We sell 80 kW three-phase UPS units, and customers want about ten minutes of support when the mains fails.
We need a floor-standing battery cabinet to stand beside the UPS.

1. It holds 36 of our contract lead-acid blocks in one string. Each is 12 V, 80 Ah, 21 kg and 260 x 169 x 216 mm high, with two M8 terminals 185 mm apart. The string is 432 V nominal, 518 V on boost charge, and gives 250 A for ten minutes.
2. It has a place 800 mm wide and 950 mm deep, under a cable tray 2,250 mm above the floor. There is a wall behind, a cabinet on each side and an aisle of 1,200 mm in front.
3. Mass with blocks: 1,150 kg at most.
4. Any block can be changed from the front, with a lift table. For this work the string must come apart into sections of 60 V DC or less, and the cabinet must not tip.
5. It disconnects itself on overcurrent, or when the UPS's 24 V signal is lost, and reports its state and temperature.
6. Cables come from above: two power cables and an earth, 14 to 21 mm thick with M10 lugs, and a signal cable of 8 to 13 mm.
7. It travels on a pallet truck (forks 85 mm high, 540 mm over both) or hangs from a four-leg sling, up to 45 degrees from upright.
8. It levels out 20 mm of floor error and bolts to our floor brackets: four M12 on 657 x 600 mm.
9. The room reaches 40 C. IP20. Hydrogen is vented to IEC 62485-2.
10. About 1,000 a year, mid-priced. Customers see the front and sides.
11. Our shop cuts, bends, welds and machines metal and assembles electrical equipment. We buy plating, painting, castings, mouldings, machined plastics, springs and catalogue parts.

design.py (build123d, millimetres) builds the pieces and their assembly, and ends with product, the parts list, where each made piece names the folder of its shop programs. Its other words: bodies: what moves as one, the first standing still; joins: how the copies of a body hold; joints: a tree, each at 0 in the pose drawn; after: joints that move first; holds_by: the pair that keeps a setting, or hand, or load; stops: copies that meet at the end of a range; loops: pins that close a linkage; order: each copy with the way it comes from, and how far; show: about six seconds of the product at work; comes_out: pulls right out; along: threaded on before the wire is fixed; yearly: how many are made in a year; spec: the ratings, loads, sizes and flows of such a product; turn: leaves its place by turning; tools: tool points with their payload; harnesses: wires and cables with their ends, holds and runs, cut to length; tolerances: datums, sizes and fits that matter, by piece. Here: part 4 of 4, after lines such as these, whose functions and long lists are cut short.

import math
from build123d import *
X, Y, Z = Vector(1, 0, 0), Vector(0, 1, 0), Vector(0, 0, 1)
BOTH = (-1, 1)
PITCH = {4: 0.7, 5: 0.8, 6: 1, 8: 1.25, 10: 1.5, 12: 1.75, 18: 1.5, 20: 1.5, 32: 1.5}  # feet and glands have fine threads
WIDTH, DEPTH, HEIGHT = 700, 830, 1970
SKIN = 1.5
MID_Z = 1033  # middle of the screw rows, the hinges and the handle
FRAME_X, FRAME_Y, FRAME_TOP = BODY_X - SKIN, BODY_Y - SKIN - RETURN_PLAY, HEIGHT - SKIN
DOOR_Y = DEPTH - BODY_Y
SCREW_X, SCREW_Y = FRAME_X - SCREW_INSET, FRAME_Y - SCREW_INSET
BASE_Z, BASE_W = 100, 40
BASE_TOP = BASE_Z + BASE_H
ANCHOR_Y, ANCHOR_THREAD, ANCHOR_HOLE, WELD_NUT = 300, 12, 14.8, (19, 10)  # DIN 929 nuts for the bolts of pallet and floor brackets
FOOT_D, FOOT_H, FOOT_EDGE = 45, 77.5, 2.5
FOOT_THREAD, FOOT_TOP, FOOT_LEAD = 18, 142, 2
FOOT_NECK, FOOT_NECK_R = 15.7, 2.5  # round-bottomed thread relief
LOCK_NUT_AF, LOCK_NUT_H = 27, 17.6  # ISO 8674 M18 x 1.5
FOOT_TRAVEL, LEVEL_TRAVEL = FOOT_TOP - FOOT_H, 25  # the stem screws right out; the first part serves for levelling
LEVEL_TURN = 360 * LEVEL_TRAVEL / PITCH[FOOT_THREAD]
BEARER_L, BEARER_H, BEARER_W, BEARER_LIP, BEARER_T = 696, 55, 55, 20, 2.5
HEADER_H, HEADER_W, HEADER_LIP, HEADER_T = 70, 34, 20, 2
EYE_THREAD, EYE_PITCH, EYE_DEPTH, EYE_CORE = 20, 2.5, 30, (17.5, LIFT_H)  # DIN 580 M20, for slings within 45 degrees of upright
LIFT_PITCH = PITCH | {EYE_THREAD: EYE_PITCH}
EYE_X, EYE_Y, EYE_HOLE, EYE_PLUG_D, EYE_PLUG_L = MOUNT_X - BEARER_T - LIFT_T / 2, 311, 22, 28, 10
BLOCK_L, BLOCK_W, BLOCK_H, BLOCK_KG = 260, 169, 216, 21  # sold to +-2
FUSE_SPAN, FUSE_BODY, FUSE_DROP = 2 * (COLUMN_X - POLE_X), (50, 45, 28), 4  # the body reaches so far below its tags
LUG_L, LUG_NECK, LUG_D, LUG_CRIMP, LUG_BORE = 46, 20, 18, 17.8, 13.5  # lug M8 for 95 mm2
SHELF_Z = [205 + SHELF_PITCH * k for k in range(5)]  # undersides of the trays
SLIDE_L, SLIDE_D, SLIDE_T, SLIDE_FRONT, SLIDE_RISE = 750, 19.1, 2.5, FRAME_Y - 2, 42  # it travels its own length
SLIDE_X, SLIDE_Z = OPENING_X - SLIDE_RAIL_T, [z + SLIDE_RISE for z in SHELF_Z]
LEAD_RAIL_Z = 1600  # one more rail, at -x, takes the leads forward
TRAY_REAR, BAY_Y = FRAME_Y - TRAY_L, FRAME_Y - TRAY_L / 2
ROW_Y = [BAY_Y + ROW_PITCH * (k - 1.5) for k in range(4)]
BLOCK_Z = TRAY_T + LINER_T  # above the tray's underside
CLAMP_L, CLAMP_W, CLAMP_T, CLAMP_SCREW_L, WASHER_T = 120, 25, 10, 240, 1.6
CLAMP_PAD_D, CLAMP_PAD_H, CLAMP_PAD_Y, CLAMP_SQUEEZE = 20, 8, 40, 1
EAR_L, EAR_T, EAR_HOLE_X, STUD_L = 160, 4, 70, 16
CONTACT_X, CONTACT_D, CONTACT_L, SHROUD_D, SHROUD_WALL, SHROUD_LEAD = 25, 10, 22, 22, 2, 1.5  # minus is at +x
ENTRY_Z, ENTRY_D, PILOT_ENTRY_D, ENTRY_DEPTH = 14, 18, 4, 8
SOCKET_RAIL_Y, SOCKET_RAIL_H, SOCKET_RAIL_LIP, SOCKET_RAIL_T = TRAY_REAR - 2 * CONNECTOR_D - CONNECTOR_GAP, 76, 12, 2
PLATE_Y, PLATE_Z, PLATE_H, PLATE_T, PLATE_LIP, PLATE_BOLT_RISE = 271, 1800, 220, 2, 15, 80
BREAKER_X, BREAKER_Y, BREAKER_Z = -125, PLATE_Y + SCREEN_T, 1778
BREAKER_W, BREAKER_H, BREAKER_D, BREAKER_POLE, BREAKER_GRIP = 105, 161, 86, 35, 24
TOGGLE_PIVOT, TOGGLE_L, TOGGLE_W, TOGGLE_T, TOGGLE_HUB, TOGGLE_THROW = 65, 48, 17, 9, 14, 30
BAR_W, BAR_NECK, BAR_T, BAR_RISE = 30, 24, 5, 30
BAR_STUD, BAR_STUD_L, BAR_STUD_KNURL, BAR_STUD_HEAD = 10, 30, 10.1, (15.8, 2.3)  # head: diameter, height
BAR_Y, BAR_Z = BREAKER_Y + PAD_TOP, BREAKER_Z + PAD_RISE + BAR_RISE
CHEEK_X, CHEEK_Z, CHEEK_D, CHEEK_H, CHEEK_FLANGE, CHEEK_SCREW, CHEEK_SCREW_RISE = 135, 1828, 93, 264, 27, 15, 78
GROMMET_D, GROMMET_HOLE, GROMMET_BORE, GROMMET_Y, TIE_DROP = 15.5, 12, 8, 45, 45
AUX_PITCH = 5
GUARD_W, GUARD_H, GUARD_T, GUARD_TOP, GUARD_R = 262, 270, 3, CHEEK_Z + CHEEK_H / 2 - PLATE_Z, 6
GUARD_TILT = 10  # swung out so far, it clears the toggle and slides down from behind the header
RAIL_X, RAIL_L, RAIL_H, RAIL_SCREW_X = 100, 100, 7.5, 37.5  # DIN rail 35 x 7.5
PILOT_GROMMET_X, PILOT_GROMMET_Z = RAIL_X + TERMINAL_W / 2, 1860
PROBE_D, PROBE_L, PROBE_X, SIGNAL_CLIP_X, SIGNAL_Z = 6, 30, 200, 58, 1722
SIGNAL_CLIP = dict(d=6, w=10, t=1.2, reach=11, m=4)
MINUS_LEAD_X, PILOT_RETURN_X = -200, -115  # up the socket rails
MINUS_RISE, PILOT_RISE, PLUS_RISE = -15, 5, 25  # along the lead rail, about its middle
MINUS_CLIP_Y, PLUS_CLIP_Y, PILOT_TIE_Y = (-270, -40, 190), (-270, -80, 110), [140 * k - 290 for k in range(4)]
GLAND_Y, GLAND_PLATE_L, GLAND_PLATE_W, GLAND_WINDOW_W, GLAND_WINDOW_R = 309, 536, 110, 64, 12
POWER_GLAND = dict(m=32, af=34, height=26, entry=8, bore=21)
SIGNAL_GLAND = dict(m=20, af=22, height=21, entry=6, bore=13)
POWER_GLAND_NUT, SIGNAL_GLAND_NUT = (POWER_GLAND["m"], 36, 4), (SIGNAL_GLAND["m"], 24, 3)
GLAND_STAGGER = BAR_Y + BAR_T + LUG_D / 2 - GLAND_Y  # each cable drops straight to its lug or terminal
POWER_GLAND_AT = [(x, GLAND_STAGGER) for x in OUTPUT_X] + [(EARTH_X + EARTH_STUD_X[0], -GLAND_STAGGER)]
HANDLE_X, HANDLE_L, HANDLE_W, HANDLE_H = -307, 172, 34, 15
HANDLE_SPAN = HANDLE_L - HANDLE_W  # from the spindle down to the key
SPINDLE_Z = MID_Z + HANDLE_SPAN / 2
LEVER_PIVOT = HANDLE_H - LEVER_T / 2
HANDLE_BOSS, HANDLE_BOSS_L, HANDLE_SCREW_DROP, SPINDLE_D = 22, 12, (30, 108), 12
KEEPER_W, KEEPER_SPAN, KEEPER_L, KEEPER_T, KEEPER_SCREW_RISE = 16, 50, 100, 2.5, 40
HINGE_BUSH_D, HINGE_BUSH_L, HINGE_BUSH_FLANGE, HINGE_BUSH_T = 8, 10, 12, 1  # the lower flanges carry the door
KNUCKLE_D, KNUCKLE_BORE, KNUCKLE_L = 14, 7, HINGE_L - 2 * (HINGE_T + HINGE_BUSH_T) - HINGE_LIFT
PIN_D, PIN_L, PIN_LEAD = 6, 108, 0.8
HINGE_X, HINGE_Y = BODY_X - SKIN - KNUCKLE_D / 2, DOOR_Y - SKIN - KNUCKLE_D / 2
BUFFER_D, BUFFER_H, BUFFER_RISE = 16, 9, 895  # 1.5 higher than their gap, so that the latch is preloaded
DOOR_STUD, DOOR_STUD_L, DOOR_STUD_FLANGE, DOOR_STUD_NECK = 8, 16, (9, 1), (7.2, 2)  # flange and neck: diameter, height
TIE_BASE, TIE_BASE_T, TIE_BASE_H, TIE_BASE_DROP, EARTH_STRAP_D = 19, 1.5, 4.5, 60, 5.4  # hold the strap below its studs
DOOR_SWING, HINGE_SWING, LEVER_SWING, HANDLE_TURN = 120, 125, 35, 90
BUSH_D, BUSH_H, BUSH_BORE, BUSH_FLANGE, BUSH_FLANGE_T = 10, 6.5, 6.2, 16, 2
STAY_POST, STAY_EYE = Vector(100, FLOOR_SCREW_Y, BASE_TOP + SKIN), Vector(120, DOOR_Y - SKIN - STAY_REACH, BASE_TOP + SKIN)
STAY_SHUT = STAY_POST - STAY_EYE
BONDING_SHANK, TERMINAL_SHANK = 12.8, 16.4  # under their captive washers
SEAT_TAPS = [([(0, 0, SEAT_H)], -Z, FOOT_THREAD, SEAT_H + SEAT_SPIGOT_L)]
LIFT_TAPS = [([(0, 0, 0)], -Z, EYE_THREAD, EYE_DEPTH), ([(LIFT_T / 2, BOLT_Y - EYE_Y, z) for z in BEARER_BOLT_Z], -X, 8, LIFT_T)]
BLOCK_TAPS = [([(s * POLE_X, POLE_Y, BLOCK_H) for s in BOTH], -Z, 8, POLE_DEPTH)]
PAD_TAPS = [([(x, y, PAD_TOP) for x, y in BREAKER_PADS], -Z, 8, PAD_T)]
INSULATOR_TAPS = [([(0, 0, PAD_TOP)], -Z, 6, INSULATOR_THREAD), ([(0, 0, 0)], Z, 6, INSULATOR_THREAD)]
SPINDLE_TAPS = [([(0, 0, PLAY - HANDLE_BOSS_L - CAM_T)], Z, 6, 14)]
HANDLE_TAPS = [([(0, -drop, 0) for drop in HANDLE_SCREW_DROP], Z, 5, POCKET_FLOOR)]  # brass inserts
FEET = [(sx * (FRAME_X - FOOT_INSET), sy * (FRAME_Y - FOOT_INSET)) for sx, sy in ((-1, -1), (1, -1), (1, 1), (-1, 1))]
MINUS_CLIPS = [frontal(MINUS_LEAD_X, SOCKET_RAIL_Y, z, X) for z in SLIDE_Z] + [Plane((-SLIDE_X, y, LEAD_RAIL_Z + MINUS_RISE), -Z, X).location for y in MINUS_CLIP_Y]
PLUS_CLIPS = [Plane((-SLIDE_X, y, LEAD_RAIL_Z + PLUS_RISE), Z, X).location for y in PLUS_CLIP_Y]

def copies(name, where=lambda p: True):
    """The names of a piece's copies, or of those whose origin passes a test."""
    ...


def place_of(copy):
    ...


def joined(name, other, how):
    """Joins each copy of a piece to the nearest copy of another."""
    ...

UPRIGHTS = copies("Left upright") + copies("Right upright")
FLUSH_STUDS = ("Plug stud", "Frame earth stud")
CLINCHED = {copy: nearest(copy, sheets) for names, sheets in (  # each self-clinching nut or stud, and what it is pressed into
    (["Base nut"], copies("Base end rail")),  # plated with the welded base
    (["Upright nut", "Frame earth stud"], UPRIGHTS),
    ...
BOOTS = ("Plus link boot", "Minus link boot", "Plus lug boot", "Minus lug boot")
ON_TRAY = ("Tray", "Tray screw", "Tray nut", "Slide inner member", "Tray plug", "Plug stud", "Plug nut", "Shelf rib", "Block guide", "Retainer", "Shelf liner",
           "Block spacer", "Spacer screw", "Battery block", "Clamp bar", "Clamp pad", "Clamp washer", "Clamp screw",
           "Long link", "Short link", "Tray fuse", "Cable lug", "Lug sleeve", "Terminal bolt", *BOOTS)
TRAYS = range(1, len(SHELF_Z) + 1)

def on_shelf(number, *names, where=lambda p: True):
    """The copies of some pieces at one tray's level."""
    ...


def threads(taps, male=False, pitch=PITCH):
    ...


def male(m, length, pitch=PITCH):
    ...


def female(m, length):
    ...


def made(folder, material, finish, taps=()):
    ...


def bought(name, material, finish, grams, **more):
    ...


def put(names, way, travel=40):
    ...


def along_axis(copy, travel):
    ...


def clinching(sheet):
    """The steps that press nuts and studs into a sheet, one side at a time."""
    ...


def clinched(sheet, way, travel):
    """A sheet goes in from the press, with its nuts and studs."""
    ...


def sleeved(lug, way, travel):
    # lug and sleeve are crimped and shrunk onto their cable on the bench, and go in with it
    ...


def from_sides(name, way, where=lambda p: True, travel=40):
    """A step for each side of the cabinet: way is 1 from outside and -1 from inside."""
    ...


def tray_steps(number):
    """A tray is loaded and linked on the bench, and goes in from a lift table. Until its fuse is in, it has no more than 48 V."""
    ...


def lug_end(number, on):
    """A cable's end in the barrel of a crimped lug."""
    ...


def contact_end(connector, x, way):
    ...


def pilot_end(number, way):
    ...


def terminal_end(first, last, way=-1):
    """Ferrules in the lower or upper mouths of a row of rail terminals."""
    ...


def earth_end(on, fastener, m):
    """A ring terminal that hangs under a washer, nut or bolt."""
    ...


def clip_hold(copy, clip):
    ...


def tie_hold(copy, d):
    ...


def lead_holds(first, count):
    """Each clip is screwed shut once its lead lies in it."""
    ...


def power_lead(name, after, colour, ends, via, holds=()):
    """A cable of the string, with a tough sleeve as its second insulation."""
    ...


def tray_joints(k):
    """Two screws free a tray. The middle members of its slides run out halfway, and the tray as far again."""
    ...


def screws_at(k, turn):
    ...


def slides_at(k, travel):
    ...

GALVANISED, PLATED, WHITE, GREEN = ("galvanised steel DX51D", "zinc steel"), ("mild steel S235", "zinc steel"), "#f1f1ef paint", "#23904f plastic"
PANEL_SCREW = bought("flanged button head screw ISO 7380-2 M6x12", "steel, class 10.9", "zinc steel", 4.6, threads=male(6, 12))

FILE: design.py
BONDING_SCREW = bought("socket pan head screw M6x16 with captive spring and toothed lock washers", "steel, class 8.8", "zinc steel", 9, threads=male(6, BONDING_SHANK))
M6_FLANGE_NUT = bought("serrated flange nut M6, class 8, zinc plated, DIN 6923", "steel, class 8", "zinc steel", 3.8, threads=female(6, 6))
M8_FLANGE_NUT = bought("serrated flange nut M8, class 8, zinc plated, DIN 6923", "steel, class 8", "zinc steel", 7.9, threads=female(8, 8))
TERMINAL_BOLT = bought("hexagon bolt M8x20 with captive plain and conical spring washers", "stainless steel A2", "stainless steel", 17, threads=male(8, TERMINAL_SHANK))
BUSBAR_STUD = bought("self-clinching busbar stud M10 x 30, heavy head, knurled neck", "steel, class 9.8", "zinc steel", 19,
                     threads=threads([([(0, 0, -BAR_T)], -Z, BAR_STUD, BAR_STUD_L - BAR_T)], male=True))
BREAKER_UNIT = "moulded-case DC circuit breaker 2-pole 250 A 1000 V 20 kA, magnetic trip 1250 A, with auxiliary contact and undervoltage release 24 V 5 W"
SLIDE_UNIT = "heavy-duty telescopic ball slide 76 x 750, full extension, 250 kg a pair, detachable, with detents and anti-tilt interlock"
HANDLE_UNIT = "swing handle cabinet lock 172 x 34 with quarter-turn cam and key cylinder"  # a made cam takes the place of its own
POWER_CABLE, AMPS, CONNECTOR_AMPS = "95 mm2 silicone", 250, 350
PILOT_WIRE, PILOT_AMPS, WIRE_D, PAIR_D = "0.75 mm2 600 V red", 0.2, 2.8, 5.5
SIDES, UNSCREWED = ("left", "right"), 12 * 360
UNLATCHED = {"key": 90, "lever": LEVER_SWING, "latch": HANDLE_TURN}
DOOR_OPEN = UNLATCHED | {"door": DOOR_SWING}
LUG_Z, SOCKET_ENTRY_Y = BLOCK_Z + BLOCK_H + LUG_D / 2, SOCKET_RAIL_Y + ENTRY_Z  # the cables' middle, above and behind a tray

# Power: the string gives 432 V DC (518 V on boost charge), 250 A. Each tray has a fuse of 300 A between its halves of 48 V (24 V in the top one), and two cables to its plug.
# Four jumpers join the sockets; two leads take the string's ends to the breaker, which breaks 500 V a pole, and the bars end on M10 studs.
# Control: the UPS feeds the undervoltage release (24 V DC, 0.2 A) through the pilot contacts of all five trays, so that none is drawn under load.
# It reads the auxiliary contact and the probe, all at the rail terminals.
# Earth: the incoming conductor lands on the earth bar, a lead of 50 mm2 runs on to the frame, and a strap to the door.
# Trays and panels are bonded by their screws, the painted ones on spots that are masked for coating.
# Gas: on boost charge the 216 cells need 7 m3/h of air, or 200 cm2 of vents (IEC 62485-2); the floor has about 900 cm2 and the roof 590.
TRAY_CABLES = [
    power_lead(f"Tray {k} {name}", f"Cable lug-{lug}", colour,
               {"pole": lug_end(lug, on_shelf(k, "Battery block")[end]), "plug": contact_end(f"Tray plug-{k}", s * CONTACT_X, 1)},
               ["pole", 0, [s * FUSE_SPAN / 2, TRAY_REAR + 12, z + LUG_Z + 8], [s * FUSE_SPAN / 2, TRAY_REAR - 16, z + LUG_Z - 20], "plug"])
    for k, z in zip(TRAYS, SHELF_Z) for name, colour, lug, end, s in (("minus", "black", k, 0, 1), ("plus", "red", len(TRAYS) + k, -1, -1))
]
JUMPERS = [
    power_lead(f"Shelf jumper {k}", "Socket rail screw-20", "black",
               {"plus": contact_end(f"Tray socket-{k}", -CONTACT_X, 1), "minus": contact_end(f"Tray socket-{k + 1}", CONTACT_X, -1)}, ["plus", 0, "minus"])
    for k in TRAYS[:-1]
]
MINUS_LEAD = power_lead(
    "Minus lead", "Cable lug-11", "black", {"socket": contact_end("Tray socket-1", CONTACT_X, -1), "breaker": lug_end(11, "Breaker pads-1")},
    ["socket", 0, [CONTACT_X, SOCKET_ENTRY_Y, BASE_TOP + 16], [MINUS_LEAD_X, SOCKET_ENTRY_Y, BASE_TOP + 16], "c1", 0, "c2", 0, "c3", 0, "c4", 0, "c5",
     0, [-280, SOCKET_ENTRY_Y + 15, LEAD_RAIL_Z + MINUS_RISE], "c6", 0, "c7", 0, "c8", 0, [BREAKER_X - BREAKER_POLE, BAR_Y + LUG_D / 2, LEAD_RAIL_Z], "breaker"],
    lead_holds(1, len(MINUS_CLIPS)))
PLUS_LEAD = power_lead(
    "Plus lead", "Cable lug-12", "red", {"socket": contact_end("Tray socket-5", -CONTACT_X, 1), "breaker": lug_end(12, "Breaker pads-1")},
    ["socket", 0, [-CONTACT_X, SOCKET_ENTRY_Y, 1500], [-280, SOCKET_ENTRY_Y + 15, LEAD_RAIL_Z + PLUS_RISE], "c1", 0, "c2", 0, "c3",
     0, [BREAKER_X + BREAKER_POLE, BAR_Y + LUG_D / 2, LEAD_RAIL_Z], "breaker"],
    lead_holds(1 + len(MINUS_CLIPS), len(PLUS_CLIPS)))
PILOT_JUMPERS = [
    {"name": f"Pilot jumper {k}", "after": "Socket rail screw-20", "ends": {"low": pilot_end(k, 1), "high": pilot_end(k + 1, -1)},
     "runs": [["low", 220, "high"]], "wires": [[f"PILOT {k}", "low.1", "high.1", PILOT_WIRE, PILOT_AMPS]]}
    for k in TRAYS[:-1]
]
PILOT_LOOP = {
    "name": "Pilot loop", "after": "Shield cover-1",
    "ends": {"first": pilot_end(TRAYS[0], -1), "last": pilot_end(TRAYS[-1], 1), "rail": terminal_end(4, 5, 1)},
    "holds": {**{f"s{k}": {"tie": f"Socket rail-{k}", "at": [PILOT_RETURN_X, SOCKET_RAIL_Y + WIRE_D / 2, z], "along": [0, 0, 1]} for k, z in zip(TRAYS, SLIDE_Z)},
              "fork": {"at": [PILOT_RETURN_X, SOCKET_ENTRY_Y, SLIDE_Z[-1] + 90], "along": [0, 0, 1]},
              **{f"r{k}": {"tie": copies("Slide rail")[-1], "at": [PAIR_D / 2 - SLIDE_X, y, LEAD_RAIL_Z + PILOT_RISE], "along": [0, 1, 0]} for k, y in enumerate(PILOT_TIE_Y, 1)},
              **{f"p{k}": tie_hold(copy, PAIR_D) for k, copy in enumerate(copies("Tie base")[2:], 1)}},
    "runs": [["first", 110, "s1", 283, "s2", 283, "s3", 283, "s4", 283, "s5", 95, "fork"], ["last", 105, "fork"],
             {"via": ["fork", 270, "r1", 141, "r2", 141, "r3", 141, "r4", 245, [-280, 240, 1760], "p1", 106, "p2", 106, "p3", 106, "p4",
                      160, [PILOT_GROMMET_X, PLATE_Y, PILOT_GROMMET_Z], "rail"], "cover": "twisted"}],
    "wires": [["UVR +24V", "first.1", "rail.1", PILOT_WIRE, PILOT_AMPS], ["UPS +24V", "last.1", "rail.2", PILOT_WIRE, PILOT_AMPS]],
}
BREAKER_SIGNALS = {
    "name": "Breaker signals", "after": "Cheek grommet-1",
    "ends": {"breaker": {"on": "Breaker case-1", "by": "ferrule", "at": [BREAKER_X + BREAKER_W / 2, PLATE_Y + GROMMET_Y, CHEEK_Z],
                         "out": [1, 0, 0], "row": [0, 1, 0], "pitch": AUX_PITCH},
             "rail": terminal_end(1, 4)},
    "holds": {"t1": {"tie": "Right guard cheek-1", "at": [BREAKER_X + CHEEK_X + SKIN + 3.5, PLATE_Y + GROMMET_Y, CHEEK_Z - TIE_DROP], "along": [0, 0, -1]},
              "c1": clip_hold("Signal clip-1", SIGNAL_CLIP)},
    "runs": [{"via": ["breaker", 135, [BREAKER_X + CHEEK_X, PLATE_Y + GROMMET_Y, CHEEK_Z], "t1", 100, "c1", 80, "rail"], "cover": "ties"}],
    "wires": [[net, f"breaker.{k}", f"rail.{k}", f"0.75 mm2 600 V {colour}", amps]
              for k, (net, colour, amps) in enumerate((("AUX COM", "white", 0.1), ("AUX NO", "grey", 0.1), ("UVR 0V", "blue", 0.2), ("UVR +24V", "red", 0.2)), 1)],
}
PROBE_LEADS = {
    "name": "Probe leads", "after": "Cheek grommet-1",
    "ends": {"probe": {"on": "Temperature probe-1", "by": "lead", "at": list(place_of("Temperature probe-1").position - X * PROBE_L / 2),
                       "out": [-1, 0, 0], "row": [0, 0, 1], "pitch": 2.5},
             "rail": terminal_end(6, 7)},
    "runs": [{"via": ["probe", 115, "rail"], "cover": "twisted"}],
    "wires": [[f"NTC {k}", f"probe.{k}", f"rail.{k}", "0.75 mm2 600 V black", 0.01] for k in (1, 2)],
}
FRAME_LEAD = {
    "name": "Frame earth lead", "after": "Frame nut-5",
    "ends": {"bar": earth_end("Earth bar stud-2", "Conical washer-4", BAR_STUD), "frame": earth_end("Frame nut-5", "Earth lead nut-1", 8)},
    "runs": [["bar", 210, "frame"]],
    "wires": [["PE", "bar.1", "frame.1", "50 mm2 flex green-yellow"]],
}
DOOR_STRAP = {
    "name": "Door earth strap", "after": "Star washer-1",
    "ends": {"frame": earth_end("Frame earth stud-1", "Frame earth nut-1", 6) | {"after": "Hinge pin clip-4"}, "door": earth_end("Door earth stud-1", "Door earth nut-1", DOOR_STUD)},
    "holds": {"t1": tie_hold("Tie base-1", EARTH_STRAP_D) | {"after": "Frame earth nut-1"}, "t2": tie_hold("Tie base-2", EARTH_STRAP_D)},
    "runs": [{"via": ["frame", 48, "t1", 300, "t2", 48, "door"], "cover": "clear sleeve"}],
    "wires": [["PE", "frame.1", "door.1", "6 mm2 flex green-yellow"]],
}

product = {
    "name": "UPS battery cabinet",
    "yearly": 1000,
    "pieces": {
        "Foot plate": made("foot_plate", *PLATED),
        "Foot seat": made("foot_seat", *PLATED, SEAT_TAPS),
        "Corner post": made("corner_post", *PLATED),
        "Base end rail": made("base_end_rail", *PLATED),
        "Base side rail": made("base_side_rail", *PLATED),
        "Foot": made("foot", "alloy steel 42CrMo4", "zinc steel")  # bar as sold, quenched and tempered
        | {"threads": threads([([(0, 0, FOOT_TOP)], -Z, FOOT_THREAD, FOOT_TOP - FOOT_H - 2 * FOOT_NECK_R)], male=True)},
        "Floor plate": made("floor_plate", *GALVANISED),
        "Left upright": made("left_upright", *GALVANISED),
        "Right upright": made("right_upright", *GALVANISED),
        "Bearer": made("bearer", *GALVANISED),
        "Header": made("header", *GALVANISED),
        "Lifting block": made("lifting_block", *PLATED) | {"threads": threads(LIFT_TAPS, pitch=LIFT_PITCH)},
        "Slide rail": made("slide_rail", *GALVANISED),
        "Socket rail": made("socket_rail", *GALVANISED),
        "Tray": made("tray", *GALVANISED),
        "Shelf rib": made("shelf_rib", *GALVANISED),
        "Block guide": made("block_guide", *GALVANISED),
        "Shelf liner": made("shelf_liner", "rubber EPDM", "black rubber"),
        "Block spacer": made("block_spacer", "PVC", "dark grey plastic"),
        "Retainer": made("retainer", *GALVANISED),
        "Clamp bar": made("clamp_bar", "pultruded GRP", "light grey plastic"),
        "Long link": made("long_link", "copper ETP", "black epoxy"),  # tinned, then epoxy coated between the ends
        "Short link": made("short_link", "copper ETP", "black epoxy"),
        "Plus link boot": made("link_boot", "TPE", "#c0281e plastic"),
        "Minus link boot": made("link_boot", "TPE", "black plastic"),
        "Plus lug boot": made("lug_boot", "TPE", "#c0281e plastic"),
        "Minus lug boot": made("lug_boot", "TPE", "black plastic"),
        "Breaker plate": made("breaker_plate", *GALVANISED),
        "Output bar": made("output_bar", "copper ETP", "black epoxy"),  # tinned, then epoxy coated but for the contact faces
        "Earth bar": made("earth_bar", "copper ETP", "tin"),
        "Left guard cheek": made("left_guard_cheek", *GALVANISED),
        "Right guard cheek": made("right_guard_cheek", *GALVANISED),
        "Arc screen": made("arc_screen", "GPO-3 laminate", "#a5302a plastic"),
        "Touch guard": made("touch_guard", "PC V0", "clear"),
        "Roof": made("roof", *GALVANISED),
        "Roof rib": made("roof_rib", *GALVANISED),
        "Gland plate": made("gland_plate", *GALVANISED),
        "Rear panel": made("rear_panel", *GALVANISED),
        "Side panel": made("side_panel", "steel DC01", WHITE),
        "Hinge bracket": made("hinge_bracket", *PLATED),
        "Hinge pin": made("hinge_pin", "free-cutting steel 11SMnPb30", "zinc steel"),
        "Keeper": made("keeper", *PLATED),
        "Latch cam": made("latch_cam", *PLATED),
        "Door": made("door", "steel DC01", WHITE),
        "Door stiffener": made("door_stiffener", "steel DC01", WHITE),
        "Hinge knuckle": made("hinge_knuckle", "mild steel S235", WHITE),
        "Stay bracket": made("stay_bracket", "mild steel S235", WHITE),
        "Stay bush": made("stay_bush", "brass C360", "brass"),
        "Door stay": made("door_stay", *PLATED),
        "Battery block": bought("VRLA lead-acid battery 12 V 80 Ah, 260 x 169 x 216, M8 inserts", "lead plates in an ABS V0 case",
                                "#74787d plastic", 1000 * BLOCK_KG, threads=threads(BLOCK_TAPS)),
        "Tray fuse": bought("bolted battery fuse link 300 A 600 V DC 20 kA, insulated body, M8 tags", "BMC with tinned copper tags", "white plastic", 220),
        "Slide outer member": bought(SLIDE_UNIT, "zinc steel", "zinc steel", 1450),
        "Slide middle member": bought(SLIDE_UNIT, "zinc steel", "zinc steel", 1250),
        "Slide inner member": bought(SLIDE_UNIT, "zinc steel", "zinc steel", 780),
        "Interlock rod": bought(SLIDE_UNIT, "zinc steel", "zinc steel", 58),
        "Tray plug": bought("finger-safe drawer connector plug, 2-pole 350 A 1000 V DC with pilot contacts", "PA6-GF30 V0", "#d9731a plastic", 380),
        "Tray socket": bought("finger-safe drawer connector socket, floating, 2-pole 350 A 1000 V DC with pilot contacts", "PA6-GF30 V0", "#d9731a plastic", 370),
        "Breaker case": bought(BREAKER_UNIT, "BMC", "dark grey plastic", 1600),
        "Breaker pads": bought(BREAKER_UNIT, "silver-plated copper", "silver", 180, threads=threads(PAD_TAPS)),
        "Breaker toggle": bought(BREAKER_UNIT, "PA6-GF30 V0", "black plastic", 15),
        "Terminal shield": bought("snap-on long terminal shield base for a 2-pole 250 A moulded case", "PC V0", "dark grey plastic", 30),
        "Shield cover": bought("snap-on long terminal shield cover for a 2-pole 250 A moulded case", "PC V0", "dark grey plastic", 45),
        "Pole barrier": bought("flexible interphase barrier for a 250 A moulded case", "TPE", "black plastic", 22),
        "Busbar insulator": bought("busbar insulator 30 high M6", "BMC with brass inserts", "red plastic", 33.4, threads=threads(INSULATOR_TAPS)),
        "Cable lug": bought("tubular crimp cable lug 95 mm2, M8", "tinned copper", "tin", 50),

        "Lug sleeve": bought("adhesive-lined heat-shrink sleeve 24/8", "polyolefin rubber", "black rubber", 2),
        "DIN rail": bought("slotted DIN rail 35 x 7.5, 100 long", "zinc steel", "zinc steel", 33),
        "Rail terminal": bought("rail terminal 2.5 mm2 24 A", "PA6-GF30 V0", "light grey plastic", 7.3),
        "End stop": bought("end stop clip for a 35 mm rail", "PA6 V0", "grey plastic", 9),
        "Temperature probe": bought("NTC temperature sensor 10k, 6 x 30, with leads", "stainless steel", "stainless steel", 5),
        "Handle housing": bought(HANDLE_UNIT, "PA6-GF30", GREEN, 65, threads=threads(HANDLE_TAPS)),
        "Handle spindle": bought(HANDLE_UNIT, "zinc die-cast", GREEN, 30, threads=threads(SPINDLE_TAPS)),
        "Handle lever": bought(HANDLE_UNIT, "PA6-GF30", GREEN, 32),
        "Key plug": bought(HANDLE_UNIT, "zinc die-cast", "blackened steel", 21),
        "Lead clip": bought("nylon P-clip 16 mm, 12 wide, M5, black", "pa6", "black plastic", 1.64, flexible=True),
        "Signal clip": bought("nylon P-clip 6 mm, 10 wide, M4, black", "pa6", "black plastic", 0.65, flexible=True),
        "Tie base": bought("self-adhesive cable tie base 19 x 19", "pa6", "white plastic", 0.7),
        "Cheek grommet": bought("rubber grommet for a 12 mm hole, 12 x 8, 1.5 mm panel", "rubber", "black rubber", 0.9, flexible=True),
        "Plate grommet": bought("rubber grommet for a 12 mm hole, 12 x 8, 2 mm panel", "rubber", "black rubber", 0.9, flexible=True),
        "Power gland": bought("cable gland M32 x 1.5, cable 14 to 21 mm, with blanking disc", "nickel-plated brass", "nickel", 95, threads=male(POWER_GLAND["m"], POWER_GLAND["entry"])),
        "Signal gland": bought("cable gland M20 x 1.5, cable 8 to 13 mm, with blanking disc", "nickel-plated brass", "nickel", 32, threads=male(SIGNAL_GLAND["m"], SIGNAL_GLAND["entry"])),
        "Power gland nut": bought("gland lock nut M32 x 1.5", "nickel-plated brass", "nickel", 11, threads=female(*POWER_GLAND_NUT[::2])),
        "Signal gland nut": bought("gland lock nut M20 x 1.5", "nickel-plated brass", "nickel", 4.5, threads=female(*SIGNAL_GLAND_NUT[::2])),
        "Eye plug": bought("nylon blanking screw M20 x 10, flat head", "pa6", "light grey plastic", 4.9, threads=male(EYE_THREAD, EYE_PLUG_L, LIFT_PITCH)),
        "Anchor nut": bought("hexagon weld nut DIN 929 M12", "mild steel S235", "zinc steel", 14, threads=female(ANCHOR_THREAD, WELD_NUT[1])),
        "Clamp screw": bought("socket head screw ISO 4762 M6x240 with locking patch", "steel, class 8.8", "zinc steel", 56, threads=male(6, CLAMP_SCREW_L)),
        "Spacer screw": bought("socket head screw ISO 4762 M6x25 with locking patch", "steel, class 8.8", "zinc steel", 8, threads=male(6, 25)),
        "Clamp washer": {"bought": "ISO7089 M6"},
        "Clamp pad": {"bought": f"FOOT {CLAMP_PAD_D}x{CLAMP_PAD_H}"},
        "Hinge bush": bought("flanged plain bush 6 x 8 x 10, flange 12, plastic", "filled pa6 with solid lubricant", "dark grey plastic", 0.41),
        "Door buffer": {"bought": f"FOOT {BUFFER_D}x{BUFFER_H}"},
        "Door earth stud": bought("weld stud M8 x 16, ISO 13918 PT, steel 4.8, copper plated", "mild steel S235", "copper plated steel", 5.3,
                                  threads=threads([([(0, 0, DOOR_STUD_L)], -Z, DOOR_STUD, DOOR_STUD_L - DOOR_STUD_NECK[1])], male=True)),
        "Lock nut": bought("hexagon nut ISO 8674 M18 x 1.5, zinc plated", "steel, class 8", "zinc steel", 52, threads=female(FOOT_THREAD, LOCK_NUT_H)),
        "Frame rivet": bought("structural steel blind rivet 6.4 x 12, dome, grip 3 to 6", "mild steel", "zinc steel", 5, set=True),
        "Frame bolt": bought("hex flange bolt M8 x 16, class 8.8, zinc plated, DIN 6921", "steel, class 8.8", "zinc steel", 15.9, threads=male(8, 16)),
        "Frame earth bolt": bought("hex flange bolt M8 x 25, class 8.8, zinc plated, DIN 6921", "steel, class 8.8", "zinc steel", 18.8, threads=male(8, 25)),
        "Conical washer": bought("conical spring washer DIN 6796 M10", "spring steel", "zinc steel", 6.5),
        "Star washer": bought("serrated lock washer DIN 6798 A 10.5", "spring steel", "zinc steel", 1.1),
        "Stay screw": bought("flanged button head screw ISO 7380-2 M6x16 with locking patch", "steel, class 10.9", "zinc steel", 5.3, threads=male(6, 16)),
        "Cam screw": PANEL_SCREW | {"bought": "flanged button head screw ISO 7380-2 M6x12 with locking patch"},
        "M4 plate nut": {"bought": "CLINCH M4"},
        "Breaker screw": {"bought": "ISO4762 M5x35"},
        "Signal clip screw": {"bought": "ISO7045 M4x8"},
        "Hinge pin clip": {"bought": "DIN6799 4"},
        **dict.fromkeys(["Output stud", "Earth bar stud"], BUSBAR_STUD),
        **dict.fromkeys(["Output nut", "Earth bar nut"], {"bought": "ISO4032 M10"}),
        **dict.fromkeys(["Lead clip nut", "M5 plate nut"], {"bought": "CLINCH M5"}),
        **dict.fromkeys(["Base nut", "Upright nut", "Bearer nut", "Header nut", "Slide rail nut", "Socket nut", "Tray nut"], {"bought": "CLINCH M6"}),
        **dict.fromkeys(["M6 plate nut", "Guard nut", "Gland plate nut", "Stay nut"], {"bought": "CLINCH M6"}),
        **dict.fromkeys(FLUSH_STUDS, {"bought": f"STUD M6x{STUD_L}"}),
        **dict.fromkeys(["Plug nut", "Frame earth nut"], M6_FLANGE_NUT),
        **dict.fromkeys(["Frame nut", "Earth lead nut", "Door earth nut"], M8_FLANGE_NUT),
        **dict.fromkeys(["Lead clip screw", "Rail screw", "Handle screw"], {"bought": "ISO7045 M5x8"}),
        **dict.fromkeys(["Terminal bolt", "Breaker terminal bolt"], TERMINAL_BOLT),
        **dict.fromkeys(["Output bar screw", "Earth bar screw", "Roof screw", "Rear bonding screw"], BONDING_SCREW),
        **dict.fromkeys(["Floor screw", "Header screw", "Retainer screw", "Insulator screw", "Cheek screw"], PANEL_SCREW),
        **dict.fromkeys(["Slide rail screw", "Slide screw", "Socket rail screw", "Socket screw", "Tray screw"], PANEL_SCREW),
        **dict.fromkeys(["Guard screw", "Gland plate screw", "Rear panel screw", "Side panel screw", "Hinge screw", "Keeper screw"], PANEL_SCREW),
    },
    "bodies": {
        "cabinet": ["Base end rail-1"],
        "door": [copy for name in ("Door", "Door stiffener", "Hinge knuckle", "Hinge bush", "Door buffer", "Handle housing", "Handle screw") for copy in copies(name)]
        + ["Door earth stud-1", "Star washer-1", "Door earth nut-1", "Stay bracket-1", "Stay nut-1", "Stay bush-2", "Stay screw-2", "Tie base-2"],
        "stay": ["Door stay-1"],
        "spindle": ["Handle spindle-1", "Latch cam-1", "Cam screw-1"],
        "lever": ["Handle lever-1"],
        "key plug": ["Key plug-1"],
        "toggle": ["Breaker toggle-1"],
        **{f"foot {k}": [f"Foot-{k}"] for k in range(1, 5)},
        **{f"lock nut {k}": [f"Lock nut-{k}"] for k in range(1, 5)},
        **{f"tray {k}": on_shelf(k, *ON_TRAY) for k in TRAYS},
        **{name: [copy] for k in TRAYS for name, copy in zip(slides_at(k, 0), on_shelf(k, "Slide middle member"))},
        **{name: [copy] for k in TRAYS for name, copy in zip(screws_at(k, 0), on_shelf(k, "Retainer screw"))},
    },
    "joins": [
        # MAG welds of the base
        *joined("Foot seat", "Foot plate", "weld"),
        *joined("Corner post", "Foot plate", "weld"),
        *[join for corner in ("Corner post", "Foot plate") for rail in ("Base end rail", "Base side rail") for join in joined(corner, rail, "weld")],
        # spot and projection welds
        *joined("Anchor nut", "Base side rail", "weld"),
        *joined("Shelf rib", "Tray", "weld"),
        *joined("Block guide", "Tray", "weld"),
        *joined("Retainer", "Tray", "weld"),
        *joined("Roof rib", "Roof", "weld"),
        *joined("Door stiffener", "Door", "weld"),  # and TIG welded to the returns
        *joined("Stay bracket", "Door", "weld"),
        # TIG welds and a stud weld
        *joined("Hinge knuckle", "Door", "weld"),  # along its middle, clear of the seats
        ["Door earth stud-1", "Door stiffener-2", "weld"],
        # self-clinching nuts and studs
        *[[copy, sheet, "press"] for copy, sheet in CLINCHED.items()],
        # battery and fittings
        *joined("Shelf liner", "Tray", "rests"),
        *joined("Battery block", "Shelf liner", "rests"),
        *joined("Block spacer", "Shelf liner", "rests"),
        *joined("Clamp pad", "Clamp bar", "glue"),
        *[join for name in BOOTS for join in joined(name, "Terminal bolt", "press")],
        *joined("Lug sleeve", "Cable lug", "glue"),
        *joined("Hinge bush", "Hinge knuckle", "press"),  # once the door is coated
        *joined("Door buffer", "Door stiffener", "glue"),
        ["Tie base-1", CLINCHED["Frame earth stud-1"], "glue"],
        ["Tie base-2", "Door stiffener-2", "glue"],
        *[[copy, "Breaker plate-1", "glue"] for copy in copies("Tie base")[2:]],
        *joined("Terminal shield", "Breaker case", "snap"),
        *joined("Shield cover", "Breaker case", "snap"),
        *joined("Pole barrier", "Breaker case", "press"),
        *joined("Cheek grommet", "Right guard cheek", "snap"),
        *joined("Plate grommet", "Breaker plate", "snap"),
        *joined("End stop", "DIN rail", "clamp"),
        *joined("Temperature probe", "Signal clip", "clamp"),
    ],
    "joints": [
        {"name": "door", "type": "hinge", "on": "cabinet", "moves": "door", "at": [HINGE_X, HINGE_Y, MID_Z], "axis": [0, 0, -1], "range": [0, DOOR_SWING], "after": UNLATCHED},
        {"name": "stay", "type": "hinge", "on": "door", "moves": "stay", "at": list(STAY_EYE + Z * BUSH_FLANGE_T), "axis": [0, 0, 1]},
        {"name": "key", "type": "hinge", "on": "door", "moves": "key plug", "at": [HANDLE_X, DOOR_Y, SPINDLE_Z - HANDLE_SPAN], "axis": [0, -1, 0], "range": [0, 90]},
        {"name": "latch", "type": "hinge", "on": "door", "moves": "spindle", "at": [HANDLE_X, DOOR_Y, SPINDLE_Z], "axis": [0, -1, 0], "range": [0, HANDLE_TURN],
         "after": {"key": 90, "lever": LEVER_SWING}, "holds_by": ["Handle housing-1", "Handle spindle-1"]},  # shut, the lever in its pocket holds it
        {"name": "lever", "type": "hinge", "on": "spindle", "moves": "lever", "at": [HANDLE_X, DOOR_Y + LEVER_PIVOT, SPINDLE_Z], "axis": [1, 0, 0], "range": [0, LEVER_SWING],
         "after": {"key": 90}, "holds_by": "hand"},  # folded, the lock's own catch holds it
        {"name": "breaker", "type": "hinge", "on": "cabinet", "moves": "toggle", "at": [BREAKER_X, BREAKER_Y + TOGGLE_PIVOT, BREAKER_Z], "axis": [-1, 0, 0],
         "range": [0, TOGGLE_THROW], "holds_by": ["Breaker case-1", "Breaker toggle-1"]},
        *[joint for k in TRAYS for joint in tray_joints(k)],
        # a foot stays on the floor and lifts its corner, and its nut is then run up to the seat again
        *[{"name": f"level {k}", "type": "screw", "on": "cabinet", "moves": f"foot {k}", "at": [x, y, BASE_Z], "axis": [0, 0, -1], "pitch": PITCH[FOOT_THREAD],
           "range": [0, 360 * FOOT_TRAVEL / PITCH[FOOT_THREAD]], "after": {f"lock {k}": 180}, "comes_out": True} for k, (x, y) in enumerate(FEET, 1)],
        *[{"name": f"lock {k}", "type": "screw", "on": f"foot {k}", "moves": f"lock nut {k}", "at": [x, y, BASE_Z], "axis": [0, 0, -1], "pitch": PITCH[FOOT_THREAD],
           "range": [-LEVEL_TURN, 180], "after": {f"level {k}": LEVEL_TURN}} for k, (x, y) in enumerate(FEET, 1)],
    ],
    "loops": [{"between": ["stay", "cabinet"], "type": "slot", "at": list(STAY_POST + Z * BUSH_FLANGE_T), "axis": [0, 0, 1], "along": list(STAY_SHUT.normalized())}],
    "stops": [
        {"joint": "door", "at": 0, "between": ["Door buffer-1", "Base end rail-2"]},
        {"joint": "door", "at": 0, "between": ["Door buffer-2", "Header-1"]},
        {"joint": "door", "at": DOOR_SWING, "between": ["Door stay-1", "Stay bush-1"]},
        {"joint": "breaker", "at": 0, "between": ["Breaker toggle-1", "Breaker case-1"]},
        {"joint": "breaker", "at": TOGGLE_THROW, "between": ["Breaker toggle-1", "Breaker case-1"]},
    ],
    "harnesses": [*TRAY_CABLES, *JUMPERS, MINUS_LEAD, PLUS_LEAD, *PILOT_JUMPERS, PILOT_LOOP, BREAKER_SIGNALS, PROBE_LEADS, FRAME_LEAD, DOOR_STRAP],
    "order": [
        # base and frame
        *clinching("Base end rail-1"),
        put(copies("Foot plate", lambda p: p.Y < 0), -Z),
        put(copies("Base side rail"), Z, 80),
        *from_sides("Anchor nut", -1),
        put(copies("Foot plate", lambda p: p.Y > 0), -Z),
        *clinched("Base end rail-2", Z, 80),
        put(copies("Foot seat"), Z, 80),
        put(copies("Corner post"), Z, 80),
        put(["Floor plate-1"], Z),
        put(copies("Floor screw"), Z),
        *[step for upright in UPRIGHTS for step in clinched(upright, Z, 80)],
        *from_sides("Frame rivet", 1, lambda p: abs(p.X) > SCREW_X),
        *[put(copies("Frame rivet", lambda p: s * p.Y > SCREW_Y), s * Y) for s in BOTH],
        *[step for k in range(1, 5) for step in ({"group": f"foot {k}", "steps": [{"put": [f"Foot-{k}"]}, put([f"Lock nut-{k}"], Z, 80)]}, put([f"@foot {k}"], -Z, 60))],
        # the breaker plate is fitted out on the bench
        {"group": "breaker plate", "steps": [
            *clinching("Breaker plate-1"),
            put(copies("Tie base")[2:], -Y),
            put(["Arc screen-1", "Plate grommet-1"], Y, 100),
            put(["Breaker case-1", "Breaker pads-1", "Breaker toggle-1"], Y, 100),
            put(copies("Breaker screw") + ["Pole barrier-1"], Y, 100),
            put(copies("Busbar insulator"), Y),
            put(copies("Insulator screw"), -Y),
            *[step for bar in copies("Output bar") for step in clinched(bar, Y, 100)],
            put(copies("Output bar screw") + copies("Breaker terminal bolt")[:2], Y, 100),
            *clinched("Earth bar-1", Y, 40),
            put(["DIN rail-1"], Y),
            put(copies("Earth bar screw") + copies("Rail screw") + copies("Conical washer")[:3], Y),
            put(copies("Output nut") + ["Earth bar nut-1"], Y),
            *[put([copy], X, RAIL_L) for copy in ["End stop-1", *copies("Rail terminal"), "End stop-2"]],
            put(copies("Signal clip"), Y),
            put(["Temperature probe-1"], X),
            put(copies("Signal clip screw"), Y),
            *clinched("Right guard cheek-1", Y, 100),
            put(copies("Cheek screw", lambda p: p.X > BREAKER_X), Y),
            put(["Cheek grommet-1"], X, 20),
        ]},
        put(["@breaker plate"], Z, 300),
        *from_sides("Frame bolt", -1, lambda p: p.Z < FRAME_TOP - BEARER_H, 90),
        *from_sides("Frame nut", 1, lambda p: abs(p.Z - PLATE_Z) > 1),
        put(["Frame earth bolt-1"], X),
        put(["Frame nut-5", "Tie base-1"], -X),
        put(["Conical washer-4"], Y),
        put(["Earth bar nut-2"], Y),
        put(["Earth lead nut-1"], -X),
        *[step for header, s in zip(copies("Header"), (1, -1)) for step in clinched(header, s * Y, 80)],
        *[{"put": copies("Header screw", lambda p: sx * p.X > 0 and sy * p.Y > 0), "path": [[-sx * 20, 0, 0], [0, -sy * 35, 0], [0, 0, 80]]}
          for sx in BOTH for sy in BOTH],
        *[step for bearer in copies("Bearer") for step in clinched(bearer, Z, 80)],
        put(copies("Lifting block"), Z, 80),
        *from_sides("Frame bolt", 1, lambda p: p.Z > FRAME_TOP - BEARER_H, 90),
        # rails, slides and sockets
        *[step for rail in copies("Slide rail") for step in clinched(rail, place_of(rail).x_axis.direction, 40)],
        *from_sides("Slide rail screw", -1),
        *[put(list(slide), place_of(slide[0]).x_axis.direction) for slide in zip(copies("Slide outer member"), copies("Slide middle member"))],
        *from_sides("Slide screw", -1),
        put(copies("Interlock rod"), X),
        *[step for rail in copies("Socket rail") for step in clinched(rail, -Y, 80)],
        put(copies("Tray socket"), Y),
        put(copies("Socket screw"), Y),
        *from_sides("Socket rail screw", -1),
        # the leads are laid and covered while the cabinet is still dead
        {"group": "left cheek", "steps": clinching("Left guard cheek-1")},
        {"put": ["@left cheek"], "path": [[0, 0, -HEADER_H], [0, 150, 0]]},
        put(copies("Cheek screw", lambda p: p.X < BREAKER_X), Y),
        put(["Terminal shield-1"], -Z, 80),
        *[step for lug in copies("Cable lug")[-2:] for step in sleeved(lug, Y, 120)],
        put(copies("Breaker terminal bolt")[2:], Y, 120),
        put(["Shield cover-1"], Y, 80),
        *[along_axis(copy, 40) for copy in copies("Lead clip") + copies("Lead clip screw")],
        {"put": ["Touch guard-1"], "turn": {"at": [BREAKER_X, PLATE_Y + CHEEK_D, PLATE_Z + GUARD_TOP], "axis": [1, 0, 0], "angle": GUARD_TILT},
         "path": [list(-HEADER_H * Z.rotate(Axis.X, GUARD_TILT)), [0, 60, 0]]},
        put(copies("Guard screw"), Y),
        # roof and panels square and brace the frame before it is loaded
        {"group": "roof", "steps": [*clinching("Roof-1"), put(copies("Roof rib"), -Z)]},
        put(["@roof"], Z),
        put(copies("Roof screw") + copies("Eye plug"), Z),
        {"group": "gland plate", "steps": [{"put": ["Gland plate-1"]}, put(copies("Power gland") + ["Signal gland-1"], Z), put(copies("Power gland nut") + ["Signal gland nut-1"], -Z)]},
        put(["@gland plate"], Z),
        put(copies("Gland plate screw"), Z),
        put(["Rear panel-1"], -Y),
        put(copies("Rear panel screw") + copies("Rear bonding screw"), -Y),
        *from_sides("Side panel", 1),
        *from_sides("Side panel screw", 1),
        # the trays, from the bottom up
        *[step for k in TRAYS for step in tray_steps(k)],
        # door
        put(copies("Hinge bracket") + ["Keeper-1"], Y),
        put(copies("Hinge screw") + copies("Keeper screw"), Y),
        {"group": "door", "steps": [
            {"put": ["Door-1"]},
            put(copies("Door stiffener") + copies("Hinge knuckle"), -Y),
            *clinched("Stay bracket-1", -Y, 40),
            put(["Door earth stud-1"], -Y),
            *[along_axis(copy, 2 * HINGE_BUSH_L) for copy in copies("Hinge bush")],
            put(copies("Door buffer") + ["Star washer-1", "Tie base-2"], -Y),
            put(["Door earth nut-1"], -Y),
            put(["Handle housing-1", "Handle spindle-1", "Handle lever-1", "Key plug-1"], Y),
            put(copies("Handle screw") + ["Latch cam-1"], -Y),
            put(["Cam screw-1"], -Y),
        ]},
        {"put": ["@door"], "turn": {"at": [KEEPER_W / 2 - SCREW_X, DOOR_Y - HANDLE_BOSS_L, 0], "axis": [0, 0, 1], "angle": 4}, "path": [[9, 0, 0], [0, 80, 0]]},
        # with the door open
        put(copies("Hinge pin"), Z, PIN_L + 2),
        {"put": copies("Hinge pin clip"), "path": [[-8, 0, 0], [0, -8, 0], [40, 0, 0]]},
        {"group": "stay", "steps": [{"put": ["Door stay-1"]}, put(copies("Stay bush"), -Z)]},
        put(["@stay"], Z, 10),
        put(copies("Stay screw"), Z, 25),
        put(["Frame earth nut-1"], -X, 20),
    ],
    "show": [
        {"move": {"key": 90}, "seconds": 0.2},
        {"move": {"lever": LEVER_SWING}, "seconds": 0.2},
        {"move": {"latch": HANDLE_TURN}, "seconds": 0.3},
        {"move": {"door": DOOR_SWING}, "seconds": 1.2},
        {"move": {"breaker": TOGGLE_THROW}, "seconds": 0.3},
        {"move": screws_at(3, UNSCREWED), "seconds": 0.2},
        {"move": slides_at(3, SLIDE_L / 2) | {"tray 3": SLIDE_L / 2}, "seconds": 1.2},
        {"move": slides_at(3, 0) | {"tray 3": 0}, "seconds": 1},
        {"move": screws_at(3, 0), "seconds": 0.2},
        {"move": {"breaker": 0}, "seconds": 0.3},
        {"move": {"door": 0}, "seconds": 1},
        {"move": {"latch": 0}, "seconds": 0.3},
        {"move": {"lever": 0}, "seconds": 0.2},
        {"move": {"key": 0}, "seconds": 0.2},
    ],
    "tolerances": {
        "Hinge knuckle": {"general": "ISO 2768-mK", "features": [{"at": [0, 0, z], "size": "H7"} for z in (HINGE_BUSH_L / 2, KNUCKLE_L - HINGE_BUSH_L / 2)]},
    },
    "spec": {
        "size": [WIDTH, DEPTH + HANDLE_H, HEIGHT],
        "grams": 1150000,  # the most it may be, until it is weighed: cranes are chosen by it
        "volts": 432, "amps": AMPS, "hz": 0, "ka": 2.5, "watts_lost": 370, "cooling": "AN", "ip": 20, "celsius": [-15, 40],
        "loads": [{"on": "Shelf liner-1", "newtons": round(len(ROW_Y) * BLOCK_KG * 9.81), "way": [0, 0, -1]}],  # a column of blocks
        "swap": {"pull": [0, 1, 0], "grip": "Retainer-1", "release": "Retainer screw-1", "live": False, "tools": True},  # a tray is drawn out, and its blocks are changed from above
        "mates": [
            ["DIN rail-1", "DIN rail"],
            ["Cable lug-1", "lug M8"],
            *[[copy, "stud M10"] for copy in copies("Output stud") + ["Earth bar stud-1"]],
            *[["Gland plate-1", "gland hole M32", [x, GLAND_Y + y, HEIGHT + SKIN], [0, 0, 1]] for x, y in POWER_GLAND_AT],
            ["Gland plate-1", "gland hole M20", [RAIL_X, GLAND_Y - GLAND_STAGGER, HEIGHT + SKIN], [0, 0, 1]],
        ],
    },
}
